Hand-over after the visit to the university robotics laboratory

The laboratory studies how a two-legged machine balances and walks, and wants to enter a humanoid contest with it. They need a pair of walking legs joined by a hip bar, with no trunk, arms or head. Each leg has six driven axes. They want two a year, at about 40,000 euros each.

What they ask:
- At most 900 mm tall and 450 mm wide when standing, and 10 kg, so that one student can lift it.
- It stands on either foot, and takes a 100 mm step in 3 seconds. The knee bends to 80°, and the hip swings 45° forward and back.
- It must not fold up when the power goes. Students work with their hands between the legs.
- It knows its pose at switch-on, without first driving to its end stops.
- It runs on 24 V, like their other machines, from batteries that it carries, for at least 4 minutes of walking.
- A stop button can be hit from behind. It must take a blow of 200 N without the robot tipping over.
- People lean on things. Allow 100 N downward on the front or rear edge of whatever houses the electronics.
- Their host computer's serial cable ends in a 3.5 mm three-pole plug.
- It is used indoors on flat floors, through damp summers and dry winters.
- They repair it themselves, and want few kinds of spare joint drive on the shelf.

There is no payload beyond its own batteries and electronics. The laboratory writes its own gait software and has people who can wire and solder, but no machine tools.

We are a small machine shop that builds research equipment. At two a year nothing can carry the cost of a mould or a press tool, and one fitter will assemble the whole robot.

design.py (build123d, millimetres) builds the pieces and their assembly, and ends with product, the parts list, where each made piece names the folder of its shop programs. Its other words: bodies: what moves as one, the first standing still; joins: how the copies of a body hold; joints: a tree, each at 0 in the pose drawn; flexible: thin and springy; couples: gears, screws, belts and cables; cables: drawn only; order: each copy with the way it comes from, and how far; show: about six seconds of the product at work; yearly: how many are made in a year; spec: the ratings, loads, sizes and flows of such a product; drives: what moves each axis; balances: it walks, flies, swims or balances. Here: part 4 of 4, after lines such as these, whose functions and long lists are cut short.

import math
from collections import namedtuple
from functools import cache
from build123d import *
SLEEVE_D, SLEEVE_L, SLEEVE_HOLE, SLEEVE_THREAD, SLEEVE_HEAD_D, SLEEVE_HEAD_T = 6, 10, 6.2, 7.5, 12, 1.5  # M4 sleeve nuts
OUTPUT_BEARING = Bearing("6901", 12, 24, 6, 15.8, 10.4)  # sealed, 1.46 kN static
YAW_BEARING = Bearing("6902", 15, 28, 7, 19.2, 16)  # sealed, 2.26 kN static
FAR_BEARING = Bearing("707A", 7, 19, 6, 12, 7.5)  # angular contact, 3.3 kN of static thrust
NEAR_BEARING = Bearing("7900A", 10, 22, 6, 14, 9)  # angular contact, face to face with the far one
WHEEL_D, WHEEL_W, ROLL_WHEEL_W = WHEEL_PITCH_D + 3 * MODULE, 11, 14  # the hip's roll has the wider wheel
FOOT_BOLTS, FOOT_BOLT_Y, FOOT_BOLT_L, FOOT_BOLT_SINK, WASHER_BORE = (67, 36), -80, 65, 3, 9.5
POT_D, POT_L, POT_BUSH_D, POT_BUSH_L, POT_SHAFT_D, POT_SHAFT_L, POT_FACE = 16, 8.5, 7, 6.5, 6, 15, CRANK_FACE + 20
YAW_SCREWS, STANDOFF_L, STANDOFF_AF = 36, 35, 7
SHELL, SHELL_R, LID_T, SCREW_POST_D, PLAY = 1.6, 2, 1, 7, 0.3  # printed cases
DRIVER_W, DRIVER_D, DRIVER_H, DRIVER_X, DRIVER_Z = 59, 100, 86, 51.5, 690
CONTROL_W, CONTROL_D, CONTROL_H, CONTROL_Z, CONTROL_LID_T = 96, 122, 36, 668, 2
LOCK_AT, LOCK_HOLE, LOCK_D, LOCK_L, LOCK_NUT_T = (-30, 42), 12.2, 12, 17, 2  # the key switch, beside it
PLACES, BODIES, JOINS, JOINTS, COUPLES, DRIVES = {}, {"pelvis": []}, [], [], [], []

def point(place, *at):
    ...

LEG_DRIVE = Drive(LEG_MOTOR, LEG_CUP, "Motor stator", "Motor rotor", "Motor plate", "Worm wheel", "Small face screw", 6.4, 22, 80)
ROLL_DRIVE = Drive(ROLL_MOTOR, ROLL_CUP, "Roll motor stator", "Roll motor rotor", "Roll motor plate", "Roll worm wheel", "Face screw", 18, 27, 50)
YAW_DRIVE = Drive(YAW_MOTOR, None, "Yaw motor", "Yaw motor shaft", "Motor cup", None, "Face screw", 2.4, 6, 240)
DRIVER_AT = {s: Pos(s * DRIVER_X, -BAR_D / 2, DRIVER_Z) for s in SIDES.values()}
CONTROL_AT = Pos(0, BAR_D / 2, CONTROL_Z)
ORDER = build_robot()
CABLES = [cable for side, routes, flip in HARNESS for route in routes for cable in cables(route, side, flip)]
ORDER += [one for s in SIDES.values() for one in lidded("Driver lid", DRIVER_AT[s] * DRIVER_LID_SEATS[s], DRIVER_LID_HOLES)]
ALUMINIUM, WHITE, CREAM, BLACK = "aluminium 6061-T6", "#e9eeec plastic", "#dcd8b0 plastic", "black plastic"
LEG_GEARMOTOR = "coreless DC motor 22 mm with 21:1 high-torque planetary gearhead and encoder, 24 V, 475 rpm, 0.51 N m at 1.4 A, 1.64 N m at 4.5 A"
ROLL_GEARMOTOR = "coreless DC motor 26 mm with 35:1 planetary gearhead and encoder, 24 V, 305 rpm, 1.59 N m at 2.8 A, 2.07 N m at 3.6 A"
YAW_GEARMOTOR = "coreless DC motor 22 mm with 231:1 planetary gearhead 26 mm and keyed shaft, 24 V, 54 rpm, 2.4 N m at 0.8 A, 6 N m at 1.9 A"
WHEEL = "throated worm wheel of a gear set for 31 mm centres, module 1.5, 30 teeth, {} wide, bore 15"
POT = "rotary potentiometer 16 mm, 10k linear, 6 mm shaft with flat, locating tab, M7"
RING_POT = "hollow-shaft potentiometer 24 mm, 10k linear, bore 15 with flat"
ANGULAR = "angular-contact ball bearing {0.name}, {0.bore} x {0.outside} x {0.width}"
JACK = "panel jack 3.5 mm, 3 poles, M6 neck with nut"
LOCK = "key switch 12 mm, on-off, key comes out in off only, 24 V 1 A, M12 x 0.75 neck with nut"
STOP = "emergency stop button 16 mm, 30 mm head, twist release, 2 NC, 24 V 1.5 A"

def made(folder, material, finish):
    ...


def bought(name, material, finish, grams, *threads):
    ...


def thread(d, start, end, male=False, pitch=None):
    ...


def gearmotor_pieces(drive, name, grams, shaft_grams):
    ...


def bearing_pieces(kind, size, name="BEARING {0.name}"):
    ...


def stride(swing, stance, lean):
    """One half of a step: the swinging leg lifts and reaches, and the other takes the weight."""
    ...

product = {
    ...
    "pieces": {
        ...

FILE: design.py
        "Worm shim": made("worm_shim", "alloy steel 42CrMo4", "steel"),
        "Roll spacer": made("roll_spacer", ALUMINIUM, "aluminium"),
        "Motor plate": made("motor_plate", ALUMINIUM, "black anodised"),
        "Roll motor plate": made("roll_motor_plate", ALUMINIUM, "black anodised"),
        "Motor cap": made("motor_cap", "PA6", BLACK),
        "Tall motor cap": made("tall_motor_cap", "PA6", BLACK),
        "Nut bush": made("nut_bush", "aluminium 7075-T6", "aluminium"),
        "Short nut bush": made("short_nut_bush", "aluminium 7075-T6", "aluminium"),
        "Output shaft": made("output_shaft", "aluminium 7075-T6", "aluminium"),
        "Crank hub": made("crank_hub", "aluminium 7075-T6", "#2c2e30 anodised"),
        "Bright crank hub": made("crank_hub", "aluminium 7075-T6", "aluminium"),
        "Square hub": made("square_hub", "aluminium 7075-T6", "#1c2433 anodised"),
        "Sensor arm": made("sensor_arm", "aluminium 5052-H32", "aluminium"),
        "Sensor bracket": made("sensor_bracket", "aluminium 5052-H32", "aluminium"),
        "Sensor coupling": made("sensor_coupling", "acetal (POM)", BLACK),
        **gearmotor_pieces(LEG_DRIVE, LEG_GEARMOTOR, 172, 4),
        **gearmotor_pieces(ROLL_DRIVE, ROLL_GEARMOTOR, 269, 5),
        **gearmotor_pieces(YAW_DRIVE, YAW_GEARMOTOR, 167, 6),
        "Yaw key": bought("parallel key DIN6885 A 2 x 2 x 18, steel C45", "steel C45", "steel", 0.55),
        # Worm and wheel are sold as a set; their hubs are cross-drilled with their shafts, and they run in grease
        "Worm": bought("worm of a gear set for 31 mm centres, module 1.5, one start, bore 8, case-hardened and ground", "case-hardening steel 16MnCr5", "steel", 31),
        "Worm wheel": bought(WHEEL.format(WHEEL_W), "aluminium bronze CuAl10Ni", "bronze", 85.5),
        "Roll worm wheel": bought(WHEEL.format(ROLL_WHEEL_W), "aluminium bronze CuAl10Ni", "bronze", 102.5),
        **bearing_pieces("Output", OUTPUT_BEARING), **bearing_pieces("Yaw", YAW_BEARING),
        **bearing_pieces("Worm", FAR_BEARING, ANGULAR), **bearing_pieces("Near worm", NEAR_BEARING, ANGULAR),
        "Potentiometer": bought(POT, "PBT", "#1f4fa0 plastic", 6, thread(POT_BUSH_D, (0, 0, -1), (0, 0, -POT_BUSH_L), True, 0.75)),
        "Potentiometer shaft": bought(POT, "aluminium", "aluminium", 1.2),
        "Potentiometer nut": bought(POT, "brass", "nickel", 0.8, thread(POT_BUSH_D, (0, 0, 0), (0, 0, 2), pitch=0.75)),
        "Ring potentiometer": bought(RING_POT, "PBT", BLACK, 2.5),
        "Ring potentiometer rotor": bought(RING_POT, "acetal", "white plastic", 0.5),
        "Loom clip": {**bought("nylon P-clip 7 mm, 10 wide, M4, black", "PA6", BLACK, 0.7), "flexible": True},
        "Motor plug": bought("latching wire-to-wire plug and socket, keyed, 8 ways at 3 mm pitch, 5 A a contact", "PA6", BLACK, 3),
        "Battery pack": bought("lithium polymer pack 3S, 11.1 V, 1.5 Ah, 60 A, with protection board and thermistor", "lithium polymer", "blue plastic", 125),
        "Grommet": bought("push-in cable grommet for a 25 mm hole", "rubber EPDM", "black rubber", 1.4),
        "Hood grommet": {**bought("rubber grommet for an 8 mm hole, 8 x 5, 1 mm panel", "rubber", "black rubber", 0.48), "flexible": True},
        "Foam pad": bought("self-adhesive soft foam pad, 5 thick", "foam", "black foam", 0.2),
        "Side foam pad": bought("self-adhesive soft foam pad, 8 thick", "foam", "black foam", 0.4),
        "Top foam pad": bought("self-adhesive soft foam pad, 18 thick", "foam", "black foam", 0.2),
        "Stop button": bought(STOP, "PA6", BLACK, 5, thread(16, (0, 0, -9.5), (0, 0, -0.5), True, 1)),
        "Stop button head": bought(STOP, "PA6", "red plastic", 6),
        "Stop button nut": bought(STOP, "PA6", "grey plastic", 1.5, thread(16, (0, 0, 0), (0, 0, 4), pitch=1)),
        "Stop button contacts": bought(STOP, "PA6", "grey plastic", 5),
        "Main switch": bought("rectangular rocker switch 21 x 15, cut-out 19.4 x 13, 1-pole, 6 A", "PA6", BLACK, 3.7),  # rocker and housing as one
        "Host jack": bought(JACK, "PA6", BLACK, 1.2, thread(6, (0, 0, 0), (0, 0, 4.5), True, 0.5)),
        "Host jack nut": bought(JACK, "brass", "nickel", 0.4, thread(6, (0, 0, 0), (0, 0, 1.8), pitch=0.5)),
        "Key switch": bought(LOCK, "brass", "nickel", 12, thread(LOCK_D, (0, 0, -LOCK_L), (0, 0, -0.5), True, 0.75)),
        "Key switch nut": bought(LOCK, "brass", "nickel", 1.0, thread(LOCK_D, (0, 0, 0), (0, 0, LOCK_NUT_T), pitch=0.75)),
        "Cable tie": bought("cable tie 2.5 x 100, cut off", "PA6", BLACK, 0.1),
        "Worm pin": bought("slotted spring pin ISO 8752 3 x 12, heavy duty, 6.32 kN", "spring steel", "blackened spring steel", 0.393),
        "Wheel pin": bought("slotted spring pin ISO 8752 4 x 22, heavy duty, 11.24 kN", "spring steel", "blackened spring steel", 1.3),
        "Stop pin": bought("slotted spring pin ISO 8752 4 x 8", "spring steel", "blackened spring steel", 0.47),
        "Dowel": {"bought": "ISO2338 3x10"},
        "Insert": {"bought": "INSERT M4x8"},
        "Circlip": {**bought("shaft circlip DIN 471 15 x 1, groove 14.3 x 1.1", "spring steel", "blackened spring steel", 0.7), "flexible": True},
        "Standoff": bought("hexagon standoff M4 x 35, female-female, 7 across flats, aluminium", "aluminium", "dark grey paint", 3, thread(4, (0, 0, 0), (0, 0, STANDOFF_L))),
        # Screws in metal threads go in with thread-locking compound, none of which may touch acrylic; no working load passes a thread in nylon
        # M4 into nut bushes: 3 N m. The yaw spindles' side screws: 1.5 N m. Foot bolts: 0.6 N m, which is 15 MPa under their washers
        "Shaft screw": {"bought": "ISO4762 M4x25", "finish": "blackened steel"},
        "Crank screw": {"bought": "ISO4762 M4x12", "finish": "blackened steel"},
        "Hip crank screw": {"bought": "ISO4762 M4x10", "finish": "blackened steel"},
        "Bright shaft screw": {"bought": "ISO4762 M4x25", "finish": "zinc steel"},
        "Bright crank screw": {"bought": "ISO4762 M4x12", "finish": "zinc steel"},
        "Motor screw": {"bought": "ISO4762 M4x20"},
        "Fork screw": {"bought": "ISO4762 M4x16", "finish": "blackened steel"},
        "Foot bolt": bought("socket cap screw ISO 4762 M4 x 65 with a polyamide locking patch at its tip, DIN 267-28", "steel", "blackened steel", 7.5,
                            thread(4, (0, 0, 0), (0, 0, -FOOT_BOLT_L), True)),
        "Yaw hub screw": {"bought": "ISO4762 M4x30", "finish": "zinc steel"},
        "Yaw set screw": {"bought": "ISO4026 M4x5"},
        "Top screw": {"bought": "ISO7380 M4x6", "finish": "blackened steel"},
        "Flange screw": {"bought": "ISO10642 M4x12"},
        "Face screw": {"bought": "ISO10642 M3x8"},
        "Small face screw": {"bought": "ISO10642 M2x6"},
        "Pad screw": {"bought": "ISO7380 M3x14"},
        "Cover screw": {"bought": "ISO7380 M3x8"},
        "Sensor screw": {"bought": "ISO7380 M3x8"},
        "Ring screw": {"bought": "ISO7380 M3x6"},
        "Clip screw": {"bought": "ISO7380 M4x8"},
        "Lid screw": {"bought": "TAPPING 2.9x9.5", "finish": "blackened steel"},
        "Board screw": {"bought": "TAPPING 2.9x8"},
        "Case screw": {"bought": "TAPPING 3.9x16"},
        "Controller screw": {"bought": "TAPPING 3.9x13"},
        "Washer": {"bought": "ISO7089 M4"},
        "Nut": bought("sleeve nut M4 x 10, flat head 12, hexagon socket 3, steel", "mild steel S235", "zinc steel", 2.8,
                      thread(4, (0, 0, -SLEEVE_L), (0, 0, SLEEVE_THREAD - SLEEVE_L))),
    },
    "bodies": BODIES,
    "joins": JOINS,
    "joints": JOINTS,
    "couples": COUPLES,
    "drives": DRIVES,
    # Rails: PACKS, 21 to 25 V, from the two packs in series, by XT60 plugs and 4 mm2: 18 A with all motors at their rating, 47 A with all at their limit.
    #   MOTORS, one for each leg, 9 A rated and 24 A at the limits: PACKS through the leg's own 25 A fuse and relay. A resistor charges the driver's capacitors first.
    #   LOGIC, 24 V, 0.5 A: PACKS through a 3 A fuse of its own and the main switch. Each board makes its +5V from it, so balance and sensors live on after a stop or a blown fuse.
    #     On the controller, a resistor in the way to each board's converter limits the inrush when the main switch closes.
    # Stop button: one contact carries both relay coils, in series with the key switch and a transistor that a reset turns off. The other carries RUN, without which every bridge is off.
    #   The controller reads RUN and both MOTORS rails, and won't start again if a relay has stuck.
    # The feed (2 x 2.5 mm2 on XT60 plugs) and the bus (LOGIC, RS-485, RUN) join the controller to the driver board of each leg; the host's serial line comes in by the jack.
    # Hip pitch, hip roll, knee, ankle roll, ankle pitch: each motor has a DRV8245 bridge, which limits it to 4.5 A (the hip's roll to 3.6 A) and reports its current.
    #   A 0.5 mm2 pair runs in the leg's loom from an XT30 plug to the motor's own 8-way plug. The encoder's A and B go the same way to an interrupt pin and a port pin,
    #   and the potentiometer, whose lead joins the motor's at the motor plate, to an analogue input.
    # Yaw: a DRV8871 bridge, limited to 1.9 A; motor and potentiometer share a 5-way plug on the driver board.
    # There are no brakes or fans: at rest the worms hold the pose.
    "cables": CABLES,  # each is a bundle whose end fans out to several plugs
    "order": ORDER,
    "balances": True,
    "show": [*stride("right", "left", 12), *stride("left", "right", 12), {"move": {drive["joint"]: 0 for drive in DRIVES}, "seconds": 1}],
    "spec": {"grams": 10000, "volts": 24,
             "loads": [*[{"joint": drive["joint"], "newton_metres": drive["peak"]} for drive in DRIVES if drive["joint"].startswith("right")],
                       {"on": "Driver case-1", "newtons": 100, "way": [0, 0, -1], "at": point(DRIVER_AT[-1], 0, SHELL_R - DRIVER_D, DRIVER_H)},
                       {"on": "Controller case-1", "newtons": 100, "way": [0, 0, -1], "at": point(CONTROL_AT, 0, CONTROL_D, CONTROL_H)},
                       {"on": "Stop button head-1", "newtons": 200, "way": [0, 0, -1]}]},
}
